**Gantry CNC plate cutter with two oxy-fuel torches**

**Who and why**
- We run steel service depots and build our own workshop machines. The depots cut repair plate by hand, or wait for outside cutters.
- Our fitters look after the machines with hand tools and stock spares.
- Volume: 60 a year. Aim: build cost up to €25,000, without cutting bed and gas supply.

**What it must do**
- Cut plate of 2 x 6 m, with one torch or with both making the same shape side by side, from 300 mm apart.
- Travel at 6 m/min on both horizontal axes.
- Carry up to 10 kg at each torch, hoses included.
- Raise the torches at least 80 mm clear of the highest plate.
- Hold cut parts to ±1 mm over 1 m.
- The operator walks with the cut and works from controls that travel with it.

**What it must fit**
- Our cutting bed: 2.4 m wide, plate tops 850 to 950 mm above the floor.
- Floor space 9.2 x 4.1 m, clear height 2.7 m.
- Floors up to 8 mm out of level along the machine.
- Total mass up to 2.8 t.
- Supply: 230 V single phase, 16 A socket, 1.4 kW.
- Oxygen and propane hoses with M16 x 1.5 ends, left-handed for fuel.

**Environment**
- Indoors, 5 to 35 °C, with sparks, slag and steel dust; the parts over the plate run up to 30 °C warmer than when they were set.

**Safety**
- One stop button ends the motion and shuts the gas.
- Flashback protection on every gas line.
- No fuel fitting may go into an oxygen port.
- Electrical equipment to EN 60204-1.

**Design reasoning**

**What the plate and the bed ask for**

A flame puts no force on the plate, so the loads are weight, inertia and drag. I estimate the moving gantry at 800 kg. At 0.5 m/s² it needs 400 N, and 2% rolling drag adds 157 N. An even quarter of its weight is 1.96 kN a wheel. The load shifts with the carriages and lies toward the front, so I size each wheel for 3 kN.

**Why a bridge on raised rails**

Moving a 6 m plate under a fixed bridge needs about 12 m of floor, and we have 9.2. A cantilever arm leaves one side open. With 90 kg of carriages and hoses 2.7 m out, my beam section would sag 880 x 2700³ / (3 x 210,000 x 68 million) = 0.40 mm, and the arm would need a counterweight. Held at both ends over 2,955 mm, the same beam sags 0.03 mm. The bridge wins.

The gauge is 3,200 mm. The trucks stand inboard of the rails, and between their axle ends 2,730 mm stay free for the 2,400 mm bed. The rail head is 805 mm above the floor, near plate level, which keeps the trucks' legs short.

**Rails that live with slag**

Profiled linear guides would need machined seats 8 m long and would fill with grit. I use rolled 24 kg/m rail with a ground head, four lengths a side. Plain wheels of 110 mm carry the weight, side rollers steer, and rubber scrapers clear the head.

The rails lie on H-section tracks 294 x 200 mm, on posts 2,660 mm apart. A truck's two 3 kN wheels, 1,000 mm apart about mid-span, bend a track 6000 x 830 x (3 x 2660² - 4 x 830²) / (48 x 210,000 x 109 million) = 0.08 mm. Each foot has two jacking bolts with 9 mm of travel for uneven floors.

Only the left rail guides the gantry, with 0.02 mm at each roller. The right truck has 1.5 mm to each side. A beam 30 K warmer grows 3200 x 0.000012 x 30 = 1.15 mm, which leaves 0.35 mm for errors of gauge.

**Keeping the gantry square**

With one driven side, the far half would drag with about 280 N. Over a 3.2 m gauge and 1.29 m between guide rollers that is 700 N of side load, which twists the frame at each start. So both trucks are driven, and each homes on its own switch cam, which squares the gantry.

Each drive is a NEMA 34 stepper on a 5:1 reducer. At half its 8.5 N m it gives 8.5 x 0.5 x 5 x 0.95 = 20 N m. On a pinion of 20 mm radius that is 1,000 N, so 2,000 N in all against 557 N. At 6 m/min the motor turns at 240 rpm.

Rack and pinion are module 2. The drive plate swings on a dowel on the rack's pitch line, so feed force doesn't swing it. A 360 N spring, 125 mm from the dowel against the teeth's 68 mm, gives 660 N at the mesh. The teeth part with 1000 x tan 20° = 364 N, or 582 N at the 1,600 N peak. With the right truck 1.5 mm outward its spring slackens to 294 N, or 540 N at the mesh: enough for the 1,000 N, but not for the full peak. The spring must be wound 2 mm shorter, which isn't drawn yet; it then keeps 342 N, or 629 N at the mesh. The pinion has its own two 6906 bearings, so the reducer gives torque only.

**A beam without a planer**

The torches hang 207 mm ahead of the beam. An open I-section would twist, so the beam is a closed box: a 15 mm face, an 8 mm folded shell and floor, and six ribs. Its long plates weigh about 245 kg, which suits the mass limit.

The two guides need straight seats over 3,120 mm. Planing them takes a large machine, and the cost aim rules that out. Each guide lies instead on 3 mm of steel-filled epoxy, cast against a ground master bar. The legs get 2 mm beds, cast under the levelled beam.

**Two torches, one motor**

A second cross drive would add a motor, a reducer, a driver and a rack pinion. Both torches make the same shape, so the right carriage is driven and the left one clamps to the same run of a 4 mm wire rope loop. This is the other choice that the cost aim makes. Slackening one lever lets the operator set the spacing by hand. Housings 190 mm wide allow 260 mm between torches. Independent or mirrored shapes are given up.

Each carriage runs on four blocks, with the guides 170 mm apart. Taking 45 kg at the torch line, 194 mm ahead of the guides' shafts, 45 x 9.81 x 194 / 170 = 504 N goes into the upper pair.

**Lifts that stay where they stop**

A 24 V gear motor turns a Tr16 x 4 screw: 0.8 x 2π / 0.004 x 0.33 = 415 N. Torch load and moving parts come to about 15 kg, or 150 N. An efficiency under one half means that the screw locks itself, so no brake is needed. Two 16 mm rods in ball bushes guide a 200 mm stroke. Foot, saddle, head and motor mount are milled aluminium. The fixed blocks are dowelled to a plate that is ground after welding.

**Processes for sixty a year**

At this volume a casting mould or press tool has too few parts to pay for it. Frames are S235, sawn or laser-cut, folded and welded. Covers are 2 mm DC01. Wheels and axles are turned from C45, and racks are milled in 1,004 mm lengths. Two racks match one rail. They start 140 mm ahead of the rails and so bridge the rail joints. Motors, bearings, guides, chains, torches, valves and all electronics but the relay board are stock items.

**Gas, cables and the stop**

Hoses and mains lead are clamped to a plate at the beam's left end. Each gas passes an arrestor and a regulator, then a brass manifold with one valve per torch; the torches have arrestors too. Fuel ports are M18 and oxygen ports M16, so they can't be crossed. Two lying cable chains serve the carriages and two upright ones the torches.

The stop button drops a contactor that feeds drives, lifts and valve relays. The valves close at rest. The cabinet has a lockable main switch and a separate earth terminal for each protective conductor.

**Assembly and service**

Weld and level the tracks, then lay the rails and screw on the racks. Build the trucks and set them on the rails. Bed and bolt the beam, then cast the guide beds and slide on the carriages with their lifts. Torches, rope, gas gear and cabinet follow, then chains, console, cables and hoses, a leak test and squaring. For a new wheel, the fitter takes off the hood, jacks the truck, undoes one nut and draws the axle outward.

**Check against the brief**

- Plate 2 x 6 m: met; each torch travels 2,230 mm across, the gantry 6,350 mm along.
- Spacing from 300 mm: met, 260 mm.
- 6 m/min and 10 kg: met by calculation; to be tested under load.
- Bed and plate heights: met. The lifts put the nozzles at 859 to 1,059 mm, and the holders let them 62 mm lower by hand.
- Rise of 80 mm: met, 109 mm over a 950 mm plate top.
- ±1 mm over 1 m: to be tested. A beam rack 30 K warmer alone adds 1000 x 0.000012 x 30 = 0.36 mm; rack pitch, play and rope stretch are still to be added up. There are no encoders, so a lost step goes unseen until the next homing; if tests lose any, the motors need them.
- Floor space: met, about 8.33 x 3.66 m. Height: met, 2.42 m with the lifts up.
- Floor 8 mm out of level: met, 9 mm.
- Mass: 2.45 t, estimated; to be weighed.
- Supply: 1.4 kW is 6.1 A at 230 V. Drives take up to 600 W, lifts 269 W and controls 122 W, which leaves 409 W for losses; to be tested.
- Hose ends: met, M16 x 1.5 at the inlet arrestors, left-handed for fuel.
- Heat: met at the gauge by calculation, with 0.35 mm left; its effect on guides and electronics is to be tested. Free aluminium guides would outgrow the beam by 3120 x 0.000011 x 30 = 1.03 mm, so the grip of their screws has to be worked out first. Slag and dust: to be tested.
- Stop, flashback protection and separate fuel ports: met in the layout; leaks and function to be tested.
- EN 60204-1: to be tested.
- Travelling controls: met. The controls travel with the gantry. The stop button, the only one, is about 1.59 m above the floor and the highest keys are at 1.69 m. With console and shelf 300 mm higher the button would be at 1.59 + 0.30 = 1.89 m, and short operators would need a step. At the lower height a hinged lid would strike the beam, so four screws hold the console's lid and it comes off to the rear.
- 60 a year: met, with no moulds or dies.
- Upkeep: hand tools change a wheel, but wheels, axles, pinions and racks are made parts, so a set of spares must be agreed with the buyer.
- €25,000: not costed; quotes and shop hours must be added up before release.

Two more trade-offs: the horizontal axes have no brakes, so after a stop the gantry coasts about 0.1² / (2 x 0.2) = 0.025 m, and no height sensor is fitted, so the operator sets the flame height by eye.

design.py (build123d, millimetres) builds the pieces and their assembly, and ends with product, the parts list, where each made piece names the folder of its shop programs. Its other words: bodies: what moves as one, the first standing still; joins: how the copies of a body hold; joints: a tree, each at 0 in the pose drawn; flexible: thin and springy; loops: pins that close a linkage; couples: gears, screws, belts and cables; springs: their two ends; cables: drawn only; order: each copy with the way it comes from, and how far; show: about six seconds of the product at work; stands: false if it is held, hung or bolted down; mounted: what a wall, door or bench holds; yearly: how many are made in a year; spec: the ratings, loads, sizes and flows of such a product; drives: what moves each axis; tools: tool points with their payload. Part 1 of 6:

FILE: design.py
import math
from collections import defaultdict
from contextlib import contextmanager

from build123d import *


# Gantry plate cutter with two oxy-fuel torches. x runs along the beam, y along the rails from the beam's face, z from the floor.
# On tracks and trucks, u runs outward from the middle of the rail.
X, Y, Z = Vector(1, 0, 0), Vector(0, 1, 0), Vector(0, 0, 1)
SIDES = (-1, 1)
LEAD_IN = 0.5
SEAT_PRESS, JOURNAL_PRESS = 0.01, 0.01  # bearing seats M7, journals k5
DOWEL_PRESS, DOWEL_PLAY = 0.01, 0.03  # holes for dowels ISO 2338 m6
PITCH = {3: 0.5, 4: 0.7, 5: 0.8, 6: 1, 8: 1.25, 10: 1.5, 12: 1.75, 16: 2}
CLEAR = {3: 3.4, 4: 4.5, 5: 5.5, 6: 6.6, 8: 9, 10: 11, 12: 13.5, 16: 18}
SHEET, SHEET_R, SHEET_PLAY, SHEET_PILOT, SHEET_CLEAR = 2, 2, 0.6, 3.8, 5.4  # covers, and their holes for 4.8 tapping screws

GAUGE = 3200
H_HIGH, H_WIDE, H_WEB, H_FLANGE = 294, 200, 8, 12
TRACK_FRONT, TRACK_LENGTH, TRACK_TOP = -1230, 4140, 680
FOOT_X, FOOT_Y, FOOT_T = 250, 340, 16
FOOT_BOLT_X, FOOT_BOLT_Y = 65, 60  # jacking bolts and anchors inside the H
POST_HIGH = TRACK_TOP - H_HIGH - FOOT_T
POST_YS = [-1080 + 2660 * k for k in range(4)]

# Racks and pinions: module 2, 20 degrees
MODULE, RACK_TEETH, PINION_TEETH, BACKLASH = 2, 160, 20, 0.12
RACK_LENGTH = RACK_TEETH * MODULE * math.pi
RACK_HIGH, RACK_DEEP, RACK_THREAD = 20, 40, 17
RACK_LINE = RACK_DEEP - MODULE
RACK_HOLES = [a * RACK_LENGTH / 4 + b * 150 for a in SIDES for b in SIDES]
RACK_GAP = 1  # left between two racks, so that their teeth can be set in step
RACK_LEAD = 140  # the racks start ahead of the rails, and so bridge their joints
RAIL_RACK_HOLES = [(h + RACK_LEAD + RACK_LENGTH / 2) % RACK_LENGTH - RACK_LENGTH / 2 for h in RACK_HOLES]
STOP_END, STOP_OUT, STOP_D, STOP_HIGH = 25, 27.5, 20, 32
STOP_SINK = (14, 8.5)  # the screw's head is sunk, so that the scraper passes over it and the nose plate meets the sleeve
STOP_ALONG = (RACK_LEAD + STOP_END - RACK_LENGTH / 2, RACK_LENGTH / 2 - STOP_END)
PINION_R = MODULE * PINION_TEETH / 2

# Rails: 24 kg/m with a ground head, two racks long
RAIL_FRONT, RAILS, RAIL_STEP, RAIL_LENGTH = -1120, 4, 2 * RACK_LENGTH, 2010
RAIL_HIGH, RAIL_FOOT, RAIL_WEB, RAIL_HEAD, RAIL_TOE = 105, 92, 11, 45, 10
PAD_X, PAD_Y, PAD_T, PAD_END = 190, 100, 20, 75
RAIL_BASE = TRACK_TOP + PAD_T
RAIL_TOP = RAIL_BASE + RAIL_HIGH
RAIL_RACK_Z, FISH_Z = 762, 736
FISH_LENGTH, FISH_HIGH, FISH_T, FISH_HOLE = 180, 24, 8, 65
CLAMP_X, CLAMP_Y, CLAMP_T, CLAMP_TOE, CLAMP_BOLT, CLAMP_HEEL = 60, 70, 14, 36, 58, 84
SHIFT_LUG, SHIFT_U, SHIFT_BOLT = (16, 25, 38), 60, 30  # a bolt on each side of each pad lines the rail up
CAM_LENGTH, CAM_HIGH, CAM_T = 100, 85, 6

# Trucks
TRUCK_IN, TRUCK_OUT, HOOD_OUT = -210, -35, 165
TRUCK_WIDE, TRUCK_MID = TRUCK_OUT - TRUCK_IN, (TRUCK_IN + TRUCK_OUT) / 2
NOSE_Y, TAIL_Y, LEG_FRONT, LEG_BACK = -485, 900, -20, 680
TRUCK_BOTTOM, TRUCK_TOP, HOOD_HIGH, HOOD_LOW = 797, 1137, 1097, 1017
SIDE_T, WALL_T, WALL_R, SEAT_T = 10, 6, 8, 15
BODY_FRONT, BODY_BACK, BODY_INSIDE = NOSE_Y + WALL_T, TAIL_Y - WALL_T, TRUCK_WIDE - 2 * SIDE_T
AXLE_YS, WHEEL_D, WHEEL_W, WHEEL_SHOULDER = (-290, 710), 110, 40, 41
AXLE_Z = RAIL_TOP + WHEEL_D / 2
WHEEL_BEARING = (20, 47, 14)  # 6204
AXLE_D, AXLE_PLAY, AXLE_HEAD_D, AXLE_HEAD, AXLE_THREAD, AXLE_END = 20, 0.04, 28, 8, 16, 27
AXLE_SHANK = WHEEL_W / 2 - TRUCK_IN - 2
AXLE_KEY, AXLE_KEY_DEEP, AXLE_KEY_PILOT = 10, 6, 9.8  # for a hexagon key, to hold the axle against its nut
SPACER_D, SPACER_BORE, AXLE_TUBE = 28, 20.2, (32, 5)
WHEEL_GAP, COLLAR_LENGTH = WHEEL_W - 2 * WHEEL_BEARING[2], -TRUCK_OUT - WHEEL_W / 2
ROLLER_D, ROLLER_W, ROLLER_STUD, ROLLER_COLLAR = 35, 18, 16, 20  # cam followers KR35 and KRE35
MASTER_GAP, FLOAT_GAP = 0.02, 1.5  # the left rail guides the gantry; the right truck floats, for heat and errors of gauge
MASTER_U, FLOAT_U = ((RAIL_HEAD + ROLLER_D) / 2 + gap for gap in (MASTER_GAP, FLOAT_GAP))
BAR_Z, BAR_Y, BAR_T, BAR_OUT, BAR_HOLE, BAR_WINDOW = 808, 70, 16, 65, 42, 900
WIPER_X, WIPER_HIGH, WIPER_T, WIPER_SCREW, WIPER_SCREW_Z, WIPER_LIP, WIPER_SET = 120, 47, 4, 42, 35, 2, 6
HOOD_SCREW_YS, HOOD_SCREW_Z = (-250, 100, 450, 800), 1119
HOOD_LUG, HOOD_LUG_Z = (12, 36, 25), 825
HOOD_LUG_YS = (BODY_FRONT + HOOD_LUG[1] / 2, BODY_BACK - HOOD_LUG[1] / 2)
DRIVE_Y, SHELF_Z, SHELF_HALF, SHELF_OUT, SHELF_RIB = 150, 820, 110, 155, 120
TRUCK_CABLE_Y, TRUCK_CABLE_Z, CABLE_HOLE, LEG_HOLE = 160, 965, 50, 60

# Sprung drive, the same on both trucks and the leading carriage; x points away from the rack
PLATE_T, SLIDE_T, SLIDE_SIZE, SLIDE_MID = 10, 9.8, (108, 158), (-2, -6)
PIVOT, PIVOT_D, PIVOT_LENGTH = (-PINION_R, -68), 16, 24  # on the rack's pitch line, so that the feed force doesn't swing the plate
SWING_IN, SWING_OUT = 1.5, 4.2  # degrees: after a floating truck's rack, and clear of the teeth
HOLD_DOWNS, HOLD_D, HOLD_SLOT, HOLD_FLANGE = [(34, -55), (34, 55), (-30, 55)], 12, 14, (24, 4)
HOLD_PLAY = 0.2  # over the plate, which swings on a welded shelf
HOLD_LENGTH = SLIDE_T + HOLD_PLAY
DRIVE_WINDOW, DRIVE_WINDOW_AT = (94, 88, 24), (2, 0)
REDUCER_D, REDUCER_LENGTH, REDUCER_PILOT, REDUCER_PCD = 80, 80, 60, 70
MOTOR_SIDE, MOTOR_LENGTH = 86, 118  # NEMA 34
SHAFT_D, SHAFT_LENGTH, KEY_W, KEY_TOP, KEYWAY_TOP = 20, 40, 6, 12.5, 12.8  # key DIN 6885
PLANET_D, PLANET_ZS = 40, (20, 30)  # the planet carrier on the shaft, inside the reducer
PINION_DROP, PINION_W, PINION_LENGTH, HUB_D = 70, 24, 76, 34
PINION_BEARING, PINION_BEARING_ZS = (30, 47, 9), (-44, -7)  # two 6906 take the tooth force; the reducer gives torque only
CARTRIDGE_D, CARTRIDGE_BORE, CARTRIDGE_FLANGE, SPIGOT_D, SPIGOT = 58, 42, (82, 8), REDUCER_PILOT - 0.04, 4
CLIP_GROOVE, CLIP_SLOT, CLIP_T, CLIP_B, CLIP_LUG, CLIP_GAP = 28.6, 1.6, 1.5, 3.5, 5, 4.2  # circlip DIN 471 30 x 1.5
CLIP_Z = PINION_BEARING_ZS[1] + PINION_BEARING[2] + 0.1
SPRING_Y, SPRING_Z, SPRING_D, SPRING_WIRE, SPRING_COILS, SPRING_FITTED, SPRING_FREE = 57, 33, 22, 3.5, 10, 60, 75  # 360 N, which is 660 N at the teeth
LUG_X, LUG_Y, LUG_TOP, LUG_HOLE, SPRING_SEAT_X, SPRING_POST_X, SPRING_ROD = 12, 25, 46, 13, 2, -68, 170
SENSOR_AT, SENSOR_D, SENSOR_LENGTH, SENSOR_GAP, SENSOR_RANGE = (31, 82), 8, 70, 2, 4

# Beam
BEAM_LENGTH, BEAM_BOTTOM, BEAM_HIGH, FACE_T = 3120, 1355, 270, 15
BOX_TOP, BOX_BACK, BOX_T, BOX_R = 1540, 300, 8, 12
# Beds of steel-filled epoxy take up the bow of the weldments: the guides' are cast against one ground master bar, the legs' under the levelled beam
GUIDE_BED, BED_SHOULDER, LEG_BED = 3, (3, 2), 2
BOX_MID_Y, BOX_MID_Z = (FACE_T + BOX_BACK - BOX_T) / 2, (BEAM_BOTTOM + BOX_TOP) / 2
RIB_XS = [-1300 + 520 * k for k in range(6)]
DUCT_D, DUCT_WALL, RIB_HOLE, DUCTS = 76, 2, 76.4, {"Left duct": (-1400, -430), "Right duct": (-270, 1400)}  # cable ways through the ribs
HAND_HOLE, HAND_COVER, HAND_SCREWS = (170, 110, 20), (220, 140, 6), [(a * 98, b * 50) for a in SIDES for b in SIDES]
BEAM_END_X = BEAM_LENGTH / 2 - 10
BEAM_FOOT_T, LEG_X = 12, GAUGE / 2 + TRUCK_MID
LEG_TOP = BEAM_BOTTOM - BEAM_FOOT_T - LEG_BED - SEAT_T
LEG_BOLTS = [(x, y) for y in (80, 350, 640) for x in (-45, 45)]
LEG_DOWELS, DOWEL_D = [(-45, 420), (45, 570)], 10
GUSSET_LENGTH, GUSSET_HIGH, SOCKET_HOLE = 340, 160, 32
BEAM_SLOT_X, BEAM_SLOT = -345, (110, 44, 15)
BEAM_RACK_Z = BEAM_BOTTOM + BEAM_HIGH - RACK_HIGH / 2
GUIDE_MID, GUIDE_GAP, GUIDE_W, GUIDE_H, GUIDE_SHAFT, GUIDE_PITCH = 1493, 170, 34, 18, 8, 50
GUIDE_ZS = [GUIDE_MID + s * GUIDE_GAP / 2 for s in SIDES]
GUIDE_HOLES = [GUIDE_PITCH * k for k in range(-31, 32)]
GUIDE_FOOT = GUIDE_W - GUIDE_SHAFT
BLOCK_X, BLOCK_W, BLOCK_H, BLOCK_AT = 88, 60, 35, 48
BLOCK_HOLES = [(a * 14, b * 23) for a in SIDES for b in SIDES]

# Rope loop between the carriages
ROPE_D, ROPE_Y, ROPE_GAP = 4, -22, 80
PULLEY_X, PULLEY_D, PULLEY_W, PULLEY_SHOULDER, PULLEY_GROOVE = 1500, 86, 14, 27, 5
PULLEY_BEARING = (12, 32, 10)  # 6201
STUD_COLLAR_D, STUD_COLLAR, STUD_LENGTH = 17, 9, 18.8
TENSION_FROM, TENSION_TO, TENSION_W, TENSION_SCREWS = -92, 30, 60, [(-68, -15), (-68, 15)]
CAP_FROM, CAP_LENGTH, CAP_HIGH, CAP_DEEP = 1380, 172, 124, 50
END_BLOCK, END_FIX, END_CAP_SCREW, END_JACK, END_BUFFER, BUFFER_LENGTH = (15, 60, 44), 23, (12, 16), 6, 34, 15
BUFFER_STUD, BUFFER_LIFT, BUFFER_LIFT_THREAD = 10, 15, 12  # on its standoff the right buffer stops the igniter short of the truck
ROPE_CLAMP, LEVER_X, LEVER_LEANS, LEVER_THREAD, ROPE_CLIP_X = (40, 24, 22), 70, (-30, 17), 32, 148
JAW_D, JAW_PLAY, JAW_LENGTH, JAW_GROOVE, ROPE_HOLE, ROPE_CLAMP_SCREW = 16, 0.1, 10, 1, 4.5, (14, 7)  # a grooved pad presses the rope on the block's grooved floor
JAW_Y = ROPE_Y - ROPE_D / 2 + JAW_GROOVE - JAW_LENGTH

# Carriages
CARRIAGE_XS, HOUSING_W = (-920, -660), 190
HOUSING_INSIDE = HOUSING_W - 2 * SHEET
CARRIAGE_W, CARRIAGE_T, CARRIAGE_BOTTOM, CARRIAGE_TOP = HOUSING_INSIDE - SHEET_PLAY, 11, 1333, 1790
CARRIAGE_STOCK = 0.5  # ground off each side after welding and straightening
CARRIAGE_FRONT = -BLOCK_H - CARRIAGE_T
DECK_Z, DECK_BACK, DECK_SCREW_YS = BEAM_RACK_Z - PINION_W / 2 + PINION_DROP, 296, (20, 270)
CROSS_PINION_Y = FACE_T + RACK_LINE + PINION_R
HOUSING_TOP, HOUSING_CHIN, HOUSING_FRONT, HOUSING_BROW, HOUSING_BACK, HOUSING_SKIRT = 1965, 1582, -160, -110, 300, 1655
FRONT_LOW, FRONT_HIGH = 1660, 1920
GATE_Y, GATE_LOW, GATE_HIGH, GATE_FLANGE, GATE_SCREW = -250, 1722, 1856, 40, (-226, 1775)
STAY_AT, STAY_D, STAY_THREAD = (25, 1902), 12, 10
STRIP_Y = 260
HATCH, HATCH_WINDOW, HATCH_Z, HATCH_SCREWS = (184, 290), (150, 268), 1812, [(a * 84, b * 120) for a in SIDES for b in SIDES]

# Cable chains: enclosed links, five to a half circle
LINK, LINK_W, LINK_H, LINK_INSIDE, LINK_BEND = 80, 100, 65, (76, 58), 36
CHAIN_R = LINK / 2 / math.sin(math.radians(LINK_BEND / 2))
CHAIN_FLANGE, CHAIN_FLANGE_HOLE, CHAIN_FLOOR, CHAIN_FOOT_HOLES = 40, 41, 33, (26, 48)
CHEEK_SCREWS = {s: [(-26, s * LINK_W / 2, k * 12) for k in SIDES] for s in SIDES}
CHAIN_Y, CHAIN_Z = 180, BOX_TOP + CHAIN_FLOOR + 2 * CHAIN_R
CHAIN_ANCHORS, CHAIN_LINKS = (-395, 360), (22, 23)
UPRIGHT_LINKS, UPRIGHT_END, TORCH_Y = 17, 1413, -207
UPRIGHT_Y = TORCH_Y + 2 * CHAIN_R

# Lifts; y is measured from the carriage plate's front
LIFT_W, LIFT_DEEP, LIFT_FIX = 80, 65, 8
LIFT_DOWEL_X, LIFT_DOWEL_D, LIFT_DOWEL_LENGTH = 31, 8, 20
LIFT_DOWEL_SLOT = (10, LIFT_DOWEL_D + DOWEL_PLAY, LIFT_DOWEL_LENGTH - CARRIAGE_T + 1)  # long, wide, deep: takes each block's second dowel
ROD_D, ROD_X, ROD_Y, ROD_SOCKET, BUSH_D, BUSH_LENGTH = 16, 22, -19, 10, 28, 70  # LM16L
LEAD_Y, LEAD_D, LEAD_PITCH, NUT_D, NUT_FLANGE, NUT_SCREW = -46, 16, 4, 24, 40, 16.5  # Tr16 x 4
LEAD_BEARING, LEAD_SHOULDER, KEEPER_PCD = (10, 26, 8), 22, 35  # a pair of 6000, kept by two washers
FOOT_BLOCK_Z, FOOT_BLOCK_T, HEAD_BLOCK_Z, HEAD_BLOCK_T, MOUNT_Z, MOUNT_T = 1345, 20, 1675, 30, 1740, 16
SADDLE_Z, SADDLE_T, SADDLE_GAP, SADDLE_SCREWS = 1420, 70, 2, [(x, z) for x in (-26, 26) for z in (15, 45)]
ROD_LENGTH = HEAD_BLOCK_Z - FOOT_BLOCK_Z - FOOT_BLOCK_T + 2 * ROD_SOCKET - 0.4
LIFT_SENSOR, LIFT_STOP, LIFT_OVERRUN = (-30, -48), (30, -48), 2.5
COUPLING_D, COUPLING_LENGTH, COUPLING_BORE, COUPLING_SEAT, COUPLING_SCREWS = 20, 25, 8, 12, (4.5, 20.5)
MOUNT_PLAY = 0.1  # round the motor's centring boss
RAM_W, RAM_T, RAM_BOTTOM, STANDOFF, STANDOFF_HIGH, STANDOFF_HOLE = 70, 20, 1055, 40, 44, 11
RAM_FRONT = TORCH_Y + CHAIN_FLOOR + STANDOFF
CHAIN_STANDOFF_Z = UPRIGHT_END - sum(CHAIN_FOOT_HOLES) / 2
COIL_Z, COIL_W, COIL_HIGH, COIL_SCREW = 1277, 37, 58, 20

# Torches, from the holder's middle
TORCH_D, TORCH_TIP, TORCH_NECK, TORCH_TOP, INLET_X = 30, -175, 91, 306, 21
FINE_MODULE, FINE_TEETH, FINE_LINE, FINE_W = 1, 18, 22, 8
KNOB_X = FINE_LINE + FINE_MODULE * FINE_TEETH / 2
HOLDER_HIGH, HOLDER_LEFT, HOLDER_RIGHT, HOLDER_FRONT, RACK_SLOT, RACK_SLOT_TO = 58, -28, 48, -25, 8.2, 24
HOLDER_Z = RAM_BOTTOM + HOLDER_HIGH / 2
KNOB_D, KNOB_W, KNOB_HUB_D, KNOB_HUB, KNOB_BORE = 52, 14, 24, 14, 20
SPINDLE_D, SPINDLE_PLAY, SPINDLE_GEAR, SPINDLE_LENGTH, SPINDLE_ROOM = 12, 0.04, 10, 46, 21
WAVE_D, WAVE_BORE, WAVE_T, WAVE_FREE, WAVE_FITTED = 22, 12.5, 0.4, 1.3, 1  # 150 N, whose drag of 370 N mm outdoes the torch's 200
IGNITER_BAR, IGNITER_W, IGNITER_T, IGNITER_ZS = (-35, 116), 44, 16, (1041, 1016)
IGNITER_RAISE = (0, 14)  # pilot and electrode are set in their bar so that they end above the nozzle
ELECTRODE_X, ELECTRODE_D, PILOT_X, PILOT_D, PILOT_WALL = 74, 12, 102, 8, 1
ELECTRODE_DROP, ELECTRODE_HOOK, ELECTRODE_WIRE = 117, 7, 2  # its tip lies in the pilot's jet, and sparks across it to the rim of the mouth
PILOT_ABOVE, PILOT_STRAIGHT, PILOT_R, PILOT_BEND, PILOT_MOUTH, MIXER_LENGTH = 45, 131, 24, 45, 16, 170
PILOT_TEE = 217  # in the union below the fuel's flashback arrestor

# Console, from the middle of its lower front edge
MAST, MAST_WALL, MAST_Y, MAST_BOTTOM, MAST_TOP = 80, 4, -370, 1010, 1291
MAST_X = -(GAUGE / 2 + TRUCK_OUT + MAST / 2)
GLAND_Z, GLAND_D, GLAND_PITCH = 1275, 16, 1.5
DESK_W, DESK_DEEP, DESK_Z, DESK_RIM, DESK_T, DESK_BOLT, DESK_BOLT_Z, DESK_SHIFT = 370, 270, 1227, 22, 3, 22, 1198, -20
DESK_ARM, DESK_ARM_T, DESK_ARM_R, DESK_ARM_DROP, NUT_BAR = 240, 8, 12, 60, (64, 12, 25)
CONSOLE_W, CONSOLE_H, CONSOLE_D, CONSOLE_LEAN, CONSOLE_TURN, CONSOLE_MAST = 505, 430, 130, 10, 8, (30, 85)
HEAD_PLATE, HEAD_MID, HEAD_HOLE = (260, 130), (30, 73), 44
HEAD_BOLTS = [(HEAD_MID[0] + k * 57.5, y) for y, row in ((25, range(-2, 3)), (95, (-2, 2))) for k in row]
PANEL_RIM, PANEL_STUDS = 9, [(x, z) for x in (-232, 232) for z in (150, 408)]
SCREEN_AT, SCREEN_W, SCREEN_H, SCREEN_PANE = (-96, 299), 222, 176, (212, 160)  # 10.4 inch
SCREEN_CUT, SCREEN_MODULE, CONTROLLER_BOX = (SCREEN_W + 1, SCREEN_H + 1), (248, 190, 8), (200, 160, 60)  # fitted from behind the panel
SCREEN_STUDS = [(a * 119, b * 80) for a in SIDES for b in SIDES]
USB_AT, USB_D = (-199, 161), 16
SWITCH_AT, SWITCH_W, SWITCH_H = (0, 80), 472, 112
HEIGHT_FACES = {"Height displays": (-85, -1), "Height keys": (12, -20), "Height knobs": (14, 19), "Height test key": (98, 18), "Height auto key": (98, -20)}
HEIGHT_AT, HEIGHT_W, HEIGHT_H, HEIGHT_CUT, HEIGHT_STUD = (-87, 87), 235, 74, (205, 60), 111
STOP_AT, STOP_HOLE = (164, 290), 22.3  # 22 mm panel device
BUTTON_HOLE, BUTTON_FIRST, BUTTON_STEP = 12.2, (80, 110), (29, -31.5)
BUTTON_ROWS = ("White White Red Red", "White White Yellow Red Red", "White White Yellow Red Red")
BUTTONS = [(colour, BUTTON_FIRST[0] + i * BUTTON_STEP[0], BUTTON_FIRST[1] + j * BUTTON_STEP[1]) for j, row in enumerate(BUTTON_ROWS) for i, colour in enumerate(row.split())]
STATION_BUTTONS = [(colour, x, y) for colour, x, y in BUTTONS if colour != "Red" and y < BUTTON_FIRST[1]]  # up, down and ignition, a row for each torch
BUTTONS += [("Green", 36, 161), ("Red", 72, 161)]
KEYPADS = {"Function keys": (-97, 187), "Mode key": (-169.5, 161), "Process keys": (-68, 161), "Number keys": (56, 310), "Arrow keys": (56, 205), "Jog keys": (163, 199)}
LID_RIM, LID_PLAY, LID_SCREW_ZS, LID_SCREW_IN = 15, 1, (-150, 150), 9  # the console lid's screws, from its middle and from its face
CONSOLE_STRIP_AT = (-178, 70)

# Hinges, from the corner that they stand on, and latches of the cabinet door
HINGE_LEAF, HINGE_PIN, HINGE_KNUCKLE, HINGE_SCREW = (45, 50, 3), (2, 4), 8, (32, 14)
HINGE_OPEN = {"Door": 120}  # degrees
LATCH_D, LATCH_HOLE, LATCH_GRIP, LATCH_CAM, LATCH_RAMP, LATCH_TURN = 22, 22.3, 18, (35, 19, 7), (12, 5), 90

# Cabinet; its plate's x and y are as seen from behind the machine
CABINET_X, CABINET_Y, CABINET_Z, CABINET_W, CABINET_H, CABINET_D = -870, 340, 1405, 890, 680, 250
ARM_W, ARM_T, ARM_LENGTH, ARM_X, ARM_BOLT_YS, ARM_EARTH_Y = 40, 20, 270, 420, (50, 200), 125
FRAME_T, FRAME_RIM, DOOR_RIM, GASKET, GASKET_INSET = 5, 30, 12, 15, 10  # the shut door squeezes its gasket to 11
DOOR_Y, DOOR_HINGE_Z, DOOR_LATCHES, DOOR_VENT, LID_EARTH = CABINET_D + LATCH_GRIP, 220, [(-390, s * 200) for s in SIDES], (200, 200), (370, 130)
GEAR_PLATE, GEAR_PLATE_T, GEAR_PLATE_GAP, BOSS_D = (820, 600), 4, 15, 20
GEAR_PLATE_FIX = [(a * 390, b * 280) for a in SIDES for b in SIDES]
DRIVER, LIFT_DRIVER, BREAKER, CONTACTOR, FILTER = (  # length, width, height, terminals
    (150, 97, 52, 12), (90, 60, 30, 10), (36, 85, 70, 4), (45, 78, 85, 6), (85, 52, 40, 5))
STRIP, TERMINAL_ROW, CONSOLE_ROW, FUSE_ROW, EARTH_BAR = (110, 24, 18, 12), (375, 48, 47, 72), (84, 68, 48, 16), (41, 72, 57, 5), (64, 12, 12, 8)
ELECTRICS = {  # size and places
    "Stepper driver": (DRIVER, [(-270, 200), (-270, 70), (-270, -60)]),
    "Contactor": (CONTACTOR, [(270, 190)]),
    "Mains filter": (FILTER, [(270, 30)]),
    "Breaker": (BREAKER, [(270, -120)]),
    "Lift driver": (LIFT_DRIVER, [(-325, -160), (-190, -160)]),
    "Terminal row": (TERMINAL_ROW, [(-170, -258)]),
    "Fuse row": (FUSE_ROW, [(140, -250)]),
    "Earth bar": (EARTH_BAR, [(300, -250)]),
}
SUPPLIES = {"Drive supply": (0, 220), "Lift supply": (0, 85), "Control supply": (0, -45)}
CARRIER, CARRIER_SCREW, HEAD_ROOM = (264, 80, 5), 124, 12  # each supply comes out to the front on its carrier
BOARD_AT, BOARD_X, BOARD_Y, BOARD_T, BOARD_LIFT = (0, -170), 200, 100, 1.6, 10
BOARD_PLUGS = {"supply": (-70, -40), "inputs": (40, -40), "left torch": (-43, 40), "right torch": (45, 40)}
BOARD_HOLES = [(x, y) for x in (-94, 0, 94) for y in (-44, 44)]
ENTRY_Z, ENTRY_YS, ENTRY_WINDOW, ENTRY_SCREW = 45, [44 + 18 * k for k in range(10)], (176, 26), 98
ENTRY_CABLES = (12, 6, 8, 8, 4, 4, 10, 10, 8, 8)
INLET_AT, INLET_HOLE, INLET_SCREW, FAN_AT, FAN, FAN_SCREW = (195, 280), 44, 30, (130, 480), 120, 52.5
FAN_SCREWS, AIR_FILTER, FILTER_MAT = [(s * FAN_SCREW, s * FAN_SCREW) for s in SIDES], (125, 10), (100, 7)
ISOLATOR_AT, ISOLATOR_HOLE, ISOLATOR_DEEP, ISOLATOR_SCREWS = (195, 365), 10, 30, [(a * 18, b * 18) for a in SIDES for b in SIDES]  # cam switch 48 x 48

# Gas panel behind the beam
GAS_W, GAS_DEEP, GAS_Z, GAS_T, GAS_UP, GAS_SCREWS = 400, 260, 1380, 5, 100, [(x, 70) for x in (-175, -65, 65, 175)]
GAS_XS, MANIFOLD_Y, MANIFOLD, GAS_BORE = (-120, 0, 120), 468, (40, 166, 45), 13
PORT_YS = (-58, 58)  # either valve turns all round, however its neighbour stands
PORT, FUEL_PORT, PORT_PITCH = 16, 18, 1.5  # no fuel fitting goes into an oxygen port
MANIFOLD_SCREWS, GALLERY_Z, VALVE_HIGH, GAS_STRIP_X = [(-13, -22), (13, 22)], 16, 70, -175
PORT_DEEP, PORT_STUD, PORT_SEAL, PORT_RIM = 15, 13.5, 1.5, 6  # studs DIN 3852 form A on copper rings DIN 7603, with 12 of thread engaged
HOSE_D, HOSE_BEND, HOSE_THREAD, UNION_LENGTH = 12, 37, 16, 22  # hose connections M16 x 1.5, left-handed for fuel
HOSE_LIFT, HOSE_STEP, HOSE_CLAMP_HIGH, FEED_Z, FEED_CLAMP_XS = 16, 14, 28, 1486, (-1250, -865, -480)

# Gas inlet at the beam's left end, outside the cutting bed and on the console's side
GAS_INLET_T, GAS_INLET_TOP, TOW_EYE, TOW_EYE_D = 8, 1595, (645, 1395), 25
REGULATOR_YS, REGULATOR_Z, REGULATOR_HIGH, REGULATOR_STUB = (545, 445, 345), 1520, 50, 16
REGULATOR_SCREWS = [(s * 11, -HOSE_LIFT, REGULATOR_HIGH / 2) for s in SIDES]
SUPPLY_CLAMPS = [(y, 1385) for y in REGULATOR_YS] + [(650, 1560)]  # grip the building's three hoses and its mains lead

LONG_RANGE, CROSS_RANGE, LIFT_RANGE = (-550, 5800), (-330, 1900), (-50, 150)


# Catalogue units, as on their data sheets
LIFT_MOTOR_D = 42  # gearbox diameter
LIFT_MOTOR_MOTOR = 41.8  # motor diameter
LIFT_MOTOR_GEAR = 41.5  # gearbox length, longer with each stage
LIFT_MOTOR_CAN = 67  # motor length behind it
LIFT_MOTOR_ENC = 0  # encoder's length behind the motor, without its plug; 0 without one
LIFT_MOTOR_SHAFT = 8  # shaft diameter
LIFT_MOTOR_FLAT = 7  # shaft thickness at the flat
LIFT_MOTOR_CUT = 16  # length of the flat
LIFT_MOTOR_E = 22  # shaft length from the front face
LIFT_MOTOR_BOSS = 25  # centring boss diameter
LIFT_MOTOR_BH = 2.5  # centring boss height
LIFT_MOTOR_PCD = 32  # bolt circle
LIFT_MOTOR_N = 4  # tapped holes
LIFT_MOTOR_MS = 4  # thread of the holes
LIFT_MOTOR_DEEP = 8  # depth of the holes


def make_lift_motor_gearbox():
    with BuildPart() as box:
        with Locations((0, 0, -LIFT_MOTOR_GEAR / 2)):
            Cylinder(LIFT_MOTOR_D / 2, LIFT_MOTOR_GEAR)
        chamfer(box.edges(), 0.4)
        with BuildSketch(Plane.XY.offset(-LIFT_MOTOR_DEEP - 1), Plane.XY.offset(2 - LIFT_MOTOR_GEAR)):
            Circle(LIFT_MOTOR_D / 2)
            Circle(LIFT_MOTOR_D / 2 - 0.4, mode=Mode.SUBTRACT)
        extrude(amount=0.5, mode=Mode.SUBTRACT)  # joints of front cover, ring gear and motor flange
        with Locations((0, 0, LIFT_MOTOR_BH / 2)):
            Cylinder(LIFT_MOTOR_BOSS / 2, LIFT_MOTOR_BH)
        with PolarLocations(LIFT_MOTOR_PCD / 2, LIFT_MOTOR_N, 45):
            Cylinder(LIFT_MOTOR_MS / 2, 2 * LIFT_MOTOR_DEEP, mode=Mode.SUBTRACT)
        Cylinder(LIFT_MOTOR_SHAFT / 2 + 0.1, 2 * LIFT_MOTOR_DEEP, mode=Mode.SUBTRACT)
    return box.part


def make_lift_motor_motor():
    end = -LIFT_MOTOR_GEAR - LIFT_MOTOR_CAN
    with BuildPart() as motor:
        with Locations((0, 0, end + LIFT_MOTOR_CAN / 2)):
            Cylinder(LIFT_MOTOR_MOTOR / 2, LIFT_MOTOR_CAN)
        fillet(motor.edges().group_by(Axis.Z)[0], LIFT_MOTOR_MOTOR * 0.03)
        with Locations((0, 0, end + LIFT_MOTOR_CAN * 0.45)):
            Cylinder(LIFT_MOTOR_MOTOR / 2 + 0.08, LIFT_MOTOR_CAN * 0.6)  # flux ring rolled round the can
        if LIFT_MOTOR_ENC:
            with Locations((0, 0, end - LIFT_MOTOR_ENC / 2)):
                Cylinder(LIFT_MOTOR_MOTOR * 0.45, LIFT_MOTOR_ENC)  # encoder under its cap
            with Locations((0, -LIFT_MOTOR_MOTOR * 0.2, end - LIFT_MOTOR_ENC - 2)):
                Box(15, 5, 5)  # six-way plug
            with Locations((0, -LIFT_MOTOR_MOTOR * 0.2, end - LIFT_MOTOR_ENC - 3)):
                Box(13, 3.6, 4, mode=Mode.SUBTRACT)
        else:
            with Locations((0, 0, end - 1)):
                Cylinder(LIFT_MOTOR_MOTOR * 0.16, 2)  # rear bearing
            with Locations((LIFT_MOTOR_MOTOR * 0.33, 0, end - 2.5), (-LIFT_MOTOR_MOTOR * 0.33, 0, end - 2.5)):
                Box(0.5, LIFT_MOTOR_MOTOR * 0.09, 7)  # terminals
    return motor.part


def make_lift_motor_shaft():
    with BuildPart() as shaft:
        with Locations((0, 0, (LIFT_MOTOR_E - LIFT_MOTOR_DEEP) / 2)):
            Cylinder(LIFT_MOTOR_SHAFT / 2, LIFT_MOTOR_E + LIFT_MOTOR_DEEP)
        chamfer(shaft.edges().group_by(Axis.Z)[-1], 0.4)
        with Locations((LIFT_MOTOR_FLAT, 0, LIFT_MOTOR_E - LIFT_MOTOR_CUT / 2)):
            Box(LIFT_MOTOR_SHAFT, LIFT_MOTOR_SHAFT, LIFT_MOTOR_CUT, mode=Mode.SUBTRACT)  # the flat
    return shaft.part


DRIVE_SUPPLY_L = 225  # length
DRIVE_SUPPLY_W = 124  # width
DRIVE_SUPPLY_H = 41  # height
DRIVE_SUPPLY_HOLES = [[-75.0, -25.0], [-75.0, 25.0], [75.0, -25.0], [75.0, 25.0]]  # threaded holes in the base, x and y
DRIVE_SUPPLY_THREAD = 4  # their thread
DRIVE_SUPPLY_SCREW_IN = 4  # how deep a screw may enter the base
DRIVE_SUPPLY_ENDS = 9  # screw terminals
DRIVE_SUPPLY_PITCH = 9.5  # terminals, centre to centre
DRIVE_SUPPLY_STEP = 17  # length of the terminals' end
DRIVE_SUPPLY_VENTS = [15, 13]  # ventilation holes along and across
DRIVE_SUPPLY_VENT_X = 26.5  # middle of the ventilation holes
DRIVE_SUPPLY_FAN = [60]  # fan diameter; none if it cools by itself


def make_drive_supply_supply():
    edge = DRIVE_SUPPLY_L / 2 - DRIVE_SUPPLY_STEP  # the cover ends here, the terminals begin
    side = -DRIVE_SUPPLY_W / 2 + 3 + DRIVE_SUPPLY_ENDS * DRIVE_SUPPLY_PITCH / 2  # middle of the terminals
    low = Align.CENTER, Align.CENTER, Align.MIN
    with BuildPart() as supply:
        with Locations((-DRIVE_SUPPLY_STEP / 2, 0, 0)):
            Box(DRIVE_SUPPLY_L - DRIVE_SUPPLY_STEP, DRIVE_SUPPLY_W, DRIVE_SUPPLY_H, align=low)
        Box(DRIVE_SUPPLY_L, DRIVE_SUPPLY_W, 1.5, align=low)
        with Locations((edge + DRIVE_SUPPLY_STEP / 2 - 1, side, 0)):
            Box(DRIVE_SUPPLY_STEP - 2, DRIVE_SUPPLY_ENDS * DRIVE_SUPPLY_PITCH + 1.5, DRIVE_SUPPLY_H - 13, align=low)
        with Locations(*[(edge + DRIVE_SUPPLY_STEP / 2 - 1, side + (k - DRIVE_SUPPLY_ENDS / 2) * DRIVE_SUPPLY_PITCH, 0) for k in range(DRIVE_SUPPLY_ENDS + 1)]):
            Box(DRIVE_SUPPLY_STEP - 2, 1.5, DRIVE_SUPPLY_H - 5, align=low)
        with Locations(*[(edge + DRIVE_SUPPLY_STEP / 2, side + (k + 0.5 - DRIVE_SUPPLY_ENDS / 2) * DRIVE_SUPPLY_PITCH, DRIVE_SUPPLY_H - 13) for k in range(DRIVE_SUPPLY_ENDS)]):
            Cylinder(DRIVE_SUPPLY_PITCH * 0.35, 2.5, align=low)  # terminal screws
        with Locations(*[(edge + DRIVE_SUPPLY_STEP / 2, side + (k + 0.5 - DRIVE_SUPPLY_ENDS / 2) * DRIVE_SUPPLY_PITCH, DRIVE_SUPPLY_H - 10.5) for k in range(DRIVE_SUPPLY_ENDS)]):
            Box(DRIVE_SUPPLY_PITCH * 0.6, 1, 1.6, mode=Mode.SUBTRACT)
        with Locations(Location((edge, DRIVE_SUPPLY_W / 2 - 5, DRIVE_SUPPLY_H / 2), (0, 90, 0))):
            Cylinder(2.5, 4, align=low)  # trims the output voltage
        with Locations((DRIVE_SUPPLY_VENT_X, 0, DRIVE_SUPPLY_H)):
            with GridLocations(8, 8, *DRIVE_SUPPLY_VENTS):
                Cylinder(2.5, 2, mode=Mode.SUBTRACT)
        for fan in DRIVE_SUPPLY_FAN:
            with BuildSketch(Plane.XY.offset(DRIVE_SUPPLY_H)):
                with Locations((-DRIVE_SUPPLY_L / 2 + fan / 2 + 8, 0)):
                    for r in (1, 0.78, 0.56):
                        Circle(r * fan / 2)
                        Circle(r * fan / 2 - 4, mode=Mode.SUBTRACT)
                    Rectangle(fan, 3, mode=Mode.SUBTRACT)
                    Rectangle(3, fan, mode=Mode.SUBTRACT)
            extrude(amount=-1, mode=Mode.SUBTRACT)
        with Locations(*[(x, y, 0) for x, y in DRIVE_SUPPLY_HOLES]):
            Cylinder(DRIVE_SUPPLY_THREAD / 2, DRIVE_SUPPLY_SCREW_IN, align=low, mode=Mode.SUBTRACT)
    return supply.part


def make_drive_supply_terminal_cover():
    edge = DRIVE_SUPPLY_L / 2 - DRIVE_SUPPLY_STEP
    with BuildPart() as cover:
        with Locations((edge + 0.3, -DRIVE_SUPPLY_W / 2 + 3 + DRIVE_SUPPLY_ENDS * DRIVE_SUPPLY_PITCH / 2, DRIVE_SUPPLY_H - 0.5)):
            Box(DRIVE_SUPPLY_STEP - 0.3, DRIVE_SUPPLY_ENDS * DRIVE_SUPPLY_PITCH + 1.5, 1.2, align=(Align.MIN, Align.CENTER, Align.MAX))
        with Locations((DRIVE_SUPPLY_L / 2, -DRIVE_SUPPLY_W / 2 + 3 + DRIVE_SUPPLY_ENDS * DRIVE_SUPPLY_PITCH / 2, DRIVE_SUPPLY_H - 0.5)):
            Box(1.2, DRIVE_SUPPLY_ENDS * DRIVE_SUPPLY_PITCH + 1.5, 7, align=(Align.MAX, Align.CENTER, Align.MAX))
    return cover.part


CONTROL_SUPPLY_L = 215  # length
CONTROL_SUPPLY_W = 115  # width
CONTROL_SUPPLY_H = 30  # height
CONTROL_SUPPLY_HOLES = [[-75.0, -25.0], [-75.0, 25.0], [75.0, -25.0], [75.0, 25.0]]  # threaded holes in the base, x and y
CONTROL_SUPPLY_THREAD = 4  # their thread
CONTROL_SUPPLY_SCREW_IN = 4  # how deep a screw may enter the base
CONTROL_SUPPLY_ENDS = 9  # screw terminals
CONTROL_SUPPLY_PITCH = 9.5  # terminals, centre to centre
CONTROL_SUPPLY_STEP = 17  # length of the terminals' end
CONTROL_SUPPLY_VENTS = [14, 12]  # ventilation holes along and across
CONTROL_SUPPLY_VENT_X = 26.5  # middle of the ventilation holes
CONTROL_SUPPLY_FAN = [60]  # fan diameter; none if it cools by itself


def make_control_supply_supply():
    edge = CONTROL_SUPPLY_L / 2 - CONTROL_SUPPLY_STEP  # the cover ends here, the terminals begin
    side = -CONTROL_SUPPLY_W / 2 + 3 + CONTROL_SUPPLY_ENDS * CONTROL_SUPPLY_PITCH / 2  # middle of the terminals
    low = Align.CENTER, Align.CENTER, Align.MIN
    with BuildPart() as supply:
        with Locations((-CONTROL_SUPPLY_STEP / 2, 0, 0)):
            Box(CONTROL_SUPPLY_L - CONTROL_SUPPLY_STEP, CONTROL_SUPPLY_W, CONTROL_SUPPLY_H, align=low)
        Box(CONTROL_SUPPLY_L, CONTROL_SUPPLY_W, 1.5, align=low)
        with Locations((edge + CONTROL_SUPPLY_STEP / 2 - 1, side, 0)):
            Box(CONTROL_SUPPLY_STEP - 2, CONTROL_SUPPLY_ENDS * CONTROL_SUPPLY_PITCH + 1.5, CONTROL_SUPPLY_H - 13, align=low)
        with Locations(*[(edge + CONTROL_SUPPLY_STEP / 2 - 1, side + (k - CONTROL_SUPPLY_ENDS / 2) * CONTROL_SUPPLY_PITCH, 0) for k in range(CONTROL_SUPPLY_ENDS + 1)]):
            Box(CONTROL_SUPPLY_STEP - 2, 1.5, CONTROL_SUPPLY_H - 5, align=low)
        with Locations(*[(edge + CONTROL_SUPPLY_STEP / 2, side + (k + 0.5 - CONTROL_SUPPLY_ENDS / 2) * CONTROL_SUPPLY_PITCH, CONTROL_SUPPLY_H - 13) for k in range(CONTROL_SUPPLY_ENDS)]):
            Cylinder(CONTROL_SUPPLY_PITCH * 0.35, 2.5, align=low)  # terminal screws
        with Locations(*[(edge + CONTROL_SUPPLY_STEP / 2, side + (k + 0.5 - CONTROL_SUPPLY_ENDS / 2) * CONTROL_SUPPLY_PITCH, CONTROL_SUPPLY_H - 10.5) for k in range(CONTROL_SUPPLY_ENDS)]):
            Box(CONTROL_SUPPLY_PITCH * 0.6, 1, 1.6, mode=Mode.SUBTRACT)
        with Locations(Location((edge, CONTROL_SUPPLY_W / 2 - 5, CONTROL_SUPPLY_H / 2), (0, 90, 0))):
            Cylinder(2.5, 4, align=low)  # trims the output voltage
        with Locations((CONTROL_SUPPLY_VENT_X, 0, CONTROL_SUPPLY_H)):
            with GridLocations(8, 8, *CONTROL_SUPPLY_VENTS):
                Cylinder(2.5, 2, mode=Mode.SUBTRACT)
        for fan in CONTROL_SUPPLY_FAN:
            with BuildSketch(Plane.XY.offset(CONTROL_SUPPLY_H)):
                with Locations((-CONTROL_SUPPLY_L / 2 + fan / 2 + 8, 0)):
                    for r in (1, 0.78, 0.56):
                        Circle(r * fan / 2)
                        Circle(r * fan / 2 - 4, mode=Mode.SUBTRACT)
                    Rectangle(fan, 3, mode=Mode.SUBTRACT)
                    Rectangle(3, fan, mode=Mode.SUBTRACT)
            extrude(amount=-1, mode=Mode.SUBTRACT)
        with Locations(*[(x, y, 0) for x, y in CONTROL_SUPPLY_HOLES]):
            Cylinder(CONTROL_SUPPLY_THREAD / 2, CONTROL_SUPPLY_SCREW_IN, align=low, mode=Mode.SUBTRACT)
    return supply.part


def make_control_supply_terminal_cover():
    edge = CONTROL_SUPPLY_L / 2 - CONTROL_SUPPLY_STEP
    with BuildPart() as cover:
        with Locations((edge + 0.3, -CONTROL_SUPPLY_W / 2 + 3 + CONTROL_SUPPLY_ENDS * CONTROL_SUPPLY_PITCH / 2, CONTROL_SUPPLY_H - 0.5)):
            Box(CONTROL_SUPPLY_STEP - 0.3, CONTROL_SUPPLY_ENDS * CONTROL_SUPPLY_PITCH + 1.5, 1.2, align=(Align.MIN, Align.CENTER, Align.MAX))
        with Locations((CONTROL_SUPPLY_L / 2, -CONTROL_SUPPLY_W / 2 + 3 + CONTROL_SUPPLY_ENDS * CONTROL_SUPPLY_PITCH / 2, CONTROL_SUPPLY_H - 0.5)):
            Box(1.2, CONTROL_SUPPLY_ENDS * CONTROL_SUPPLY_PITCH + 1.5, 7, align=(Align.MAX, Align.CENTER, Align.MAX))
    return cover.part


STOP_BUTTON_D = 22  # threaded body in the hole
STOP_BUTTON_COLLAR = 29.5  # collar diameter
STOP_BUTTON_COLLAR_H = 11  # collar height
STOP_BUTTON_HEAD = 30  # mushroom head diameter
STOP_BUTTON_HEAD_H = 19  # head height
STOP_BUTTON_RISE = 39  # head's top above the panel, without a key
STOP_BUTTON_TRAVEL = 5  # travel to the latch
STOP_BUTTON_KEY_D = 0  # lock barrel in the head, 0 for twist release
STOP_BUTTON_PANEL = 2  # panel thickness that it is drawn for
STOP_BUTTON_MAX_PANEL = 5  # thickest panel
STOP_BUTTON_NUT = 29  # fixing ring diameter
STOP_BUTTON_NUT_H = 6  # fixing ring height
STOP_BUTTON_DEEP = 47  # depth behind the panel's front, without solder tabs
STOP_BUTTON_BLOCK_W = 10  # width of one contact block
STOP_BUTTON_BLOCK_L = 38  # length of the contact blocks
STOP_BUTTON_BLOCKS = 2  # contact blocks side by side
STOP_BUTTON_SCREW = 5.5  # head of a terminal screw, turned from behind (0: solder tabs)
STOP_BUTTON_TERM_W = 0  # solder tab's width (0: screw terminals)
STOP_BUTTON_TERM_T = 0  # solder tab's thickness
STOP_BUTTON_TERM_L = 0  # solder tab's length


def make_stop_button_body():
    with BuildPart() as body:
        Cylinder(STOP_BUTTON_COLLAR / 2, STOP_BUTTON_COLLAR_H, align=(Align.CENTER, Align.CENTER, Align.MIN))
        fillet(body.edges().group_by(Axis.Z)[-1], 1.2)
        Cylinder(STOP_BUTTON_D / 2, STOP_BUTTON_MAX_PANEL + STOP_BUTTON_NUT_H + 2, rotation=(180, 0, 0), align=(Align.CENTER, Align.CENTER, Align.MIN))
        with Locations((0, 0, STOP_BUTTON_COLLAR_H)):
            Cylinder(0.41 * STOP_BUTTON_D + 0.15, 2 * STOP_BUTTON_TRAVEL + 2, mode=Mode.SUBTRACT)  # the head's stem slides here
    return body.part


def make_stop_button_head():
    with BuildPart() as head:
        with Locations((0, 0, STOP_BUTTON_RISE - STOP_BUTTON_HEAD_H / 2)):
            Cylinder(STOP_BUTTON_HEAD / 2, STOP_BUTTON_HEAD_H)
        fillet(head.edges().group_by(Axis.Z)[-1], 0.5 * STOP_BUTTON_HEAD_H)
        fillet(head.edges().group_by(Axis.Z)[0], 1.5)
        with Locations((0, 0, STOP_BUTTON_COLLAR_H - 0.8)):
            Cylinder(0.41 * STOP_BUTTON_D, STOP_BUTTON_RISE - STOP_BUTTON_COLLAR_H - 2, align=(Align.CENTER, Align.CENTER, Align.MIN))
        if STOP_BUTTON_KEY_D:
            with Locations((0, 0, STOP_BUTTON_RISE - 1)):
                Cylinder(STOP_BUTTON_KEY_D / 2, 5, align=(Align.CENTER, Align.CENTER, Align.MIN))
            with Locations((0, 0, STOP_BUTTON_RISE + 4)):
                Box(2, 0.55 * STOP_BUTTON_KEY_D, 6, mode=Mode.SUBTRACT)  # keyway
        else:
            with BuildSketch(Plane.XY.offset(STOP_BUTTON_RISE)):  # arrows that show the way to turn
                for a in (0, 120, 240):
                    SlotArc(CenterArc((0, 0), 0.19 * STOP_BUTTON_HEAD, a, 60), 0.035 * STOP_BUTTON_HEAD)
                    with Locations(Location((0.19 * STOP_BUTTON_HEAD * math.cos(math.radians(a)), 0.19 * STOP_BUTTON_HEAD * math.sin(math.radians(a)), 0), (0, 0, a + 30))):
                        RegularPolygon(0.07 * STOP_BUTTON_HEAD, 3)
            extrude(amount=-0.7, mode=Mode.SUBTRACT)
    return head.part


def make_stop_button_nut():
    with BuildPart() as nut:
        with Locations((0, 0, -STOP_BUTTON_PANEL - STOP_BUTTON_NUT_H / 2)):
            Cylinder(STOP_BUTTON_NUT / 2, STOP_BUTTON_NUT_H)
            with PolarLocations(STOP_BUTTON_NUT / 2, 12):
                Cylinder(0.05 * STOP_BUTTON_NUT, STOP_BUTTON_NUT_H, mode=Mode.SUBTRACT)
            Cylinder(STOP_BUTTON_D / 2, STOP_BUTTON_NUT_H, mode=Mode.SUBTRACT)
    return nut.part


def make_stop_button_contacts():
    top = -STOP_BUTTON_MAX_PANEL - STOP_BUTTON_NUT_H - 2
    with BuildPart() as contacts:
        with Locations((0, 0, top - 3)):
            Box(STOP_BUTTON_COLLAR, STOP_BUTTON_COLLAR, 6)  # coupling on the body's end
        fillet(contacts.edges().filter_by(Axis.Z), 2)
        with Locations((0, 0, (top - 6 - STOP_BUTTON_DEEP) / 2)):
            with GridLocations(STOP_BUTTON_BLOCK_W, 0, STOP_BUTTON_BLOCKS, 1):
                Box(STOP_BUTTON_BLOCK_W - 0.3, STOP_BUTTON_BLOCK_L, STOP_BUTTON_DEEP + top - 6)
        if STOP_BUTTON_SCREW:
            with GridLocations(STOP_BUTTON_BLOCK_W, STOP_BUTTON_BLOCK_L, STOP_BUTTON_BLOCKS, 2):
                with Locations((0, 0, 8 - STOP_BUTTON_DEEP)):
                    Box(4.5, 12, 4.5, mode=Mode.SUBTRACT)  # the wire goes in at the block's end
            with GridLocations(STOP_BUTTON_BLOCK_W, STOP_BUTTON_BLOCK_L - 10, STOP_BUTTON_BLOCKS, 2):
                with Locations((0, 0, -STOP_BUTTON_DEEP)):
                    Cylinder(STOP_BUTTON_SCREW / 2 + 0.5, 6, mode=Mode.SUBTRACT)
                with Locations((0, 0, 2.2 - STOP_BUTTON_DEEP)):
                    Cylinder(STOP_BUTTON_SCREW / 2, 2.4)  # terminal screw, sunk
                with Locations((0, 0, 1 - STOP_BUTTON_DEEP)):
                    Box(STOP_BUTTON_SCREW, 1, 1.6, mode=Mode.SUBTRACT)
        else:
            with Locations((0, 0, -STOP_BUTTON_DEEP - STOP_BUTTON_TERM_L / 2)):
                with GridLocations(STOP_BUTTON_BLOCK_W, STOP_BUTTON_BLOCK_L - 1.6 * STOP_BUTTON_TERM_W, STOP_BUTTON_BLOCKS, 2):
                    Box(STOP_BUTTON_TERM_W, STOP_BUTTON_TERM_T, STOP_BUTTON_TERM_L)
    return contacts.part


# Features
def block(x0, x1, y0, y1, z0, z1, mode=Mode.ADD):
    with Locations(((x0 + x1) / 2, (y0 + y1) / 2, (z0 + z1) / 2)):
        Box(abs(x1 - x0), abs(y1 - y0), abs(z1 - z0), mode=mode)


def slab(x, y, z0, z1, at=(0, 0), mode=Mode.ADD):
    block(at[0] - x / 2, at[0] + x / 2, at[1] - y / 2, at[1] + y / 2, z0, z1, mode)


def boss(d, points, along, length, mode=Mode.ADD):
    with Locations(*[Plane(p, z_dir=along) for p in points]):
        Cylinder(d / 2, length, align=(Align.CENTER, Align.CENTER, Align.MIN), mode=mode)


def disc(d, z0, z1, mode=Mode.ADD):
    boss(d, [(0, 0, z0)], Z, z1 - z0, mode)


def holes(d, points, along, depth):
    boss(d, points, along, depth, Mode.SUBTRACT)


def tapped(size, points, along, depth, pitch=None):
    """Blind threads, drilled three pitches deeper."""
    pitch = pitch or PITCH[size]
    holes(size, points, along, depth)
    holes(size - pitch, points, along, depth + 3 * pitch)


def sunk(d, hole, points, along):
    """Countersinks of 90 degrees."""
    with Locations(*[Plane(p, z_dir=along) for p in points]):
        Cone(d / 2, hole / 2, (d - hole) / 2, align=(Align.CENTER, Align.CENTER, Align.MIN), mode=Mode.SUBTRACT)


def seats(d, points, along, depth):
    """Fitting bores with their lead-in."""
    holes(d, points, along, depth)
    sunk(d + 2 * LEAD_IN, d, points, along)

def hexagon(af, z0, z1, at=(0, 0), mode=Mode.ADD):
    corners = [(at[0] + x, at[1] + y) for x, y in circle_of(af / math.cos(math.pi / 6), 6, 0)]
    extrude(outline(corners, Plane.XY.offset(z0)), z1 - z0, dir=Z, mode=mode)


def circle_of(d, count, first=45):
    turns = [math.radians(first + 360 * k / count) for k in range(count)]
    return [(d / 2 * math.cos(t), d / 2 * math.sin(t)) for t in turns]


def outline(corners, plane=Plane.XY):
    """A face through corners (x, y) or (x, y, radius)."""
    face = Face(Wire.make_polygon([c[:2] for c in corners]))
    for x, y, radius in [c for c in corners if len(c) > 2]:
        face = face.fillet_2d(radius, [face.vertices().sort_by_distance((x, y, 0))[0]])
    return plane * face


def window(w, h, radius, at=(0, 0), plane=Plane.XY):
    return outline([(at[0] + a * w / 2, at[1] + b * h / 2, radius) for a, b in ((-1, -1), (1, -1), (1, 1), (-1, 1))], plane)


def folded(corners, t, radius, plane):
    """The section of a bent sheet: its metal lies left of the line through the corners."""
    points = [complex(*c) for c in corners]
    ways = [(b - a) / abs(b - a) for a, b in zip(points, points[1:])]
    near, far = [], []
    for p, a, b in zip(points, ways[:1] + ways, ways + ways[-1:]):
        q, turn = p + 1j * t * (a + b) / (1 + (b / a).real), (b / a).imag
        radii = ((), ()) if abs(turn) < 1e-9 else ((radius + t,), (radius,)) if turn > 0 else ((radius,), (radius + t,))
        near.append((p.real, p.imag, *radii[0]))
        far.append((q.real, q.imag, *radii[1]))
    return outline(near + far[::-1], plane)


def tray(x, y, high, t=SHEET, radius=SHEET_R):
    """A sheet on z = 0 with its four edges folded up, and reliefs at the corners."""
    for across, along, plane in ((x, y, Plane.XZ), (y, x, Plane.YZ)):
        section = folded([(-across / 2, high), (-across / 2, 0), (across / 2, 0), (across / 2, high)], t, radius, plane)
        extrude(section, along / 2 - radius - t - 0.5, both=True)


def turned(profile):
    """A revolve about z of corners (diameter, z)."""
    revolve(outline([(c[0] / 2, *c[1:]) for c in profile], Plane.XZ), Axis.Z)


def side_view(z):
    """A sketch plane for machine y and z, on a piece whose origin stands at that height."""
    return Plane((0, 0, -z), x_dir=Y, z_dir=X)


def gear(module, teeth):
    """An involute wheel of 20 degrees with a gap on +x."""
    pitch = module * teeth / 2
    base, root, tip = pitch * math.cos(math.radians(20)), pitch - 1.25 * module, pitch + module
    involute = lambda r: math.tan(math.acos(base / r)) - math.acos(base / r)
    gap = lambda r: (math.pi * module / 2 + BACKLASH) / 2 / pitch + involute(r) - involute(pitch)
    flank = [(root, 0.4 * gap(base)), (root + module / 4, 0.87 * gap(base)), *[(r, gap(r)) for r in (base, (base + tip) / 2, tip)]]
    point = lambda r, a: Vector(r * math.cos(a), r * math.sin(a))
    edges, step = [], 2 * math.pi / teeth
    for k in range(teeth):
        up = [point(r, k * step + a) for r, a in flank]
        down = [point(r, (k + 1) * step - a) for r, a in flank[::-1]]
        edges += [Edge.make_line(*up[:2]), Edge.make_line(*up[1:3]), Edge.make_three_point_arc(*up[2:]), Edge.make_line(up[-1], down[0])]
        edges += [Edge.make_three_point_arc(*down[:3]), Edge.make_line(*down[2:4]), Edge.make_line(*down[3:])]
        edges.append(Edge.make_line(down[-1], point(root, (k + 1) * step + flank[0][1])))
    return Face(Wire(edges))


def rack_teeth(module, teeth, line):
    """Corners (along, out) of a rack about its middle, which begins and ends in a gap."""
    step, slope = math.pi * module, math.tan(math.radians(20))
    shape = [(-step / 4 - 1.25 * module * slope, -1.25), (-step / 4 + module * slope, 1), (step / 4 - module * slope, 1), (step / 4 + 1.25 * module * slope, -1.25)]
    corners = [((k + 0.5 - teeth / 2) * step + a, line + b * module) for k in range(teeth) for a, b in shape]
    return [(-teeth * step / 2, corners[0][1]), *corners, (teeth * step / 2, corners[0][1])]


def bar(x, y, z):
    """A sawn length that stands on z = 0."""
    with BuildPart() as p:
        slab(x, y, 0, z)
    return p.part


def sleeve(d, bore, length, edge=0):
    with BuildPart() as p:
        disc(d, 0, length)
        if edge:
            chamfer(p.edges().filter_by(GeomType.CIRCLE), edge)
        if bore:
            disc(bore, 0, length, Mode.SUBTRACT)
    return p.part


# Tracks
def make_track_flange():
    return bar(H_WIDE, TRACK_LENGTH, H_FLANGE)


def make_track_web():
    return bar(H_WEB, TRACK_LENGTH, H_HIGH - 2 * H_FLANGE)


def make_post_flange():
    return bar(H_WIDE, H_FLANGE, POST_HIGH)


def make_post_web():
    return bar(H_WEB, H_HIGH - 2 * H_FLANGE, POST_HIGH)


def make_foot_plate():
    with BuildPart() as p:
        extrude(window(FOOT_X, FOOT_Y, 6), FOOT_T)
        holes(16, [(s * FOOT_BOLT_X, s * FOOT_BOLT_Y) for s in SIDES], Z, FOOT_T)
        holes(CLEAR[16], [(s * FOOT_BOLT_X, -s * FOOT_BOLT_Y) for s in SIDES], Z, FOOT_T)
    return p.part


def make_rail_pad():
    with BuildPart() as p:
        slab(PAD_X, PAD_Y, 0, PAD_T)
        holes(12, [(s * CLAMP_BOLT, 0) for s in SIDES], Z, PAD_T)
    return p.part


def make_rail_clamp():
    with BuildPart() as p:
        slab(CLAMP_X, CLAMP_Y, 0, CLAMP_T, (CLAMP_TOE + CLAMP_X / 2 - CLAMP_BOLT, 0))
        holes(CLEAR[12], [(0, 0)], Z, CLAMP_T)
        holes(10, [(CLAMP_HEEL - CLAMP_BOLT, 0)], Z, CLAMP_T)
    return p.part


def make_shift_lug():
    x, y, z = SHIFT_LUG
    with BuildPart() as p:
        slab(x, y, 0, z)
        holes(10, [(-x / 2, 0, PAD_T + RAIL_TOE / 2)], X, x)
    return p.part


def make_rail():
    half = [(RAIL_FOOT / 2, 0), (RAIL_FOOT / 2, RAIL_TOE), (CLAMP_TOE - 2, RAIL_TOE), (RAIL_WEB / 2, 19, 6), (RAIL_WEB / 2, 73), (RAIL_HEAD / 2, 78), (RAIL_HEAD / 2, RAIL_HIGH - 2), (RAIL_HEAD / 2 - 2, RAIL_HIGH)]
    with BuildPart() as p:
        extrude(outline(half + [(-c[0], *c[1:]) for c in half[::-1]], Plane.XZ), RAIL_LENGTH / 2, both=True)
        holes(CLEAR[8], [(-RAIL_WEB / 2, s * RACK_LENGTH / 2 + y, RAIL_RACK_Z - RAIL_BASE) for s in SIDES for y in RACK_HOLES], X, RAIL_WEB)
        holes(CLEAR[10], [(-RAIL_WEB / 2, s * (RAIL_STEP / 2 - FISH_HOLE), FISH_Z - RAIL_BASE) for s in SIDES], X, RAIL_WEB)
    return p.part


def make_fishplate():
    with BuildPart() as p:
        Box(FISH_T, FISH_LENGTH, FISH_HIGH)
        holes(CLEAR[10], [(-FISH_T / 2, s * FISH_HOLE, 0) for s in SIDES], X, FISH_T)
    return p.part


def rack(screws):
    extrude(outline([(RACK_LENGTH / 2, 0), (-RACK_LENGTH / 2, 0), *rack_teeth(MODULE, RACK_TEETH, RACK_LINE)]), RACK_HIGH / 2, both=True)
    for s in SIDES:
        slab(RACK_GAP, 2 * RACK_DEEP, -RACK_HIGH, RACK_HIGH, (s * RACK_LENGTH / 2, 0), Mode.SUBTRACT)
    tapped(8, [(x, 0, 0) for x in screws], Y, RACK_THREAD)


def make_rail_rack():
    with BuildPart() as p:
        rack(RAIL_RACK_HOLES)
        holes(8, [(x, STOP_OUT, -RACK_HIGH / 2) for x in STOP_ALONG], Z, RACK_HIGH)
    return p.part


def make_beam_rack():
    with BuildPart() as p:
        rack(RACK_HOLES)
    return p.part
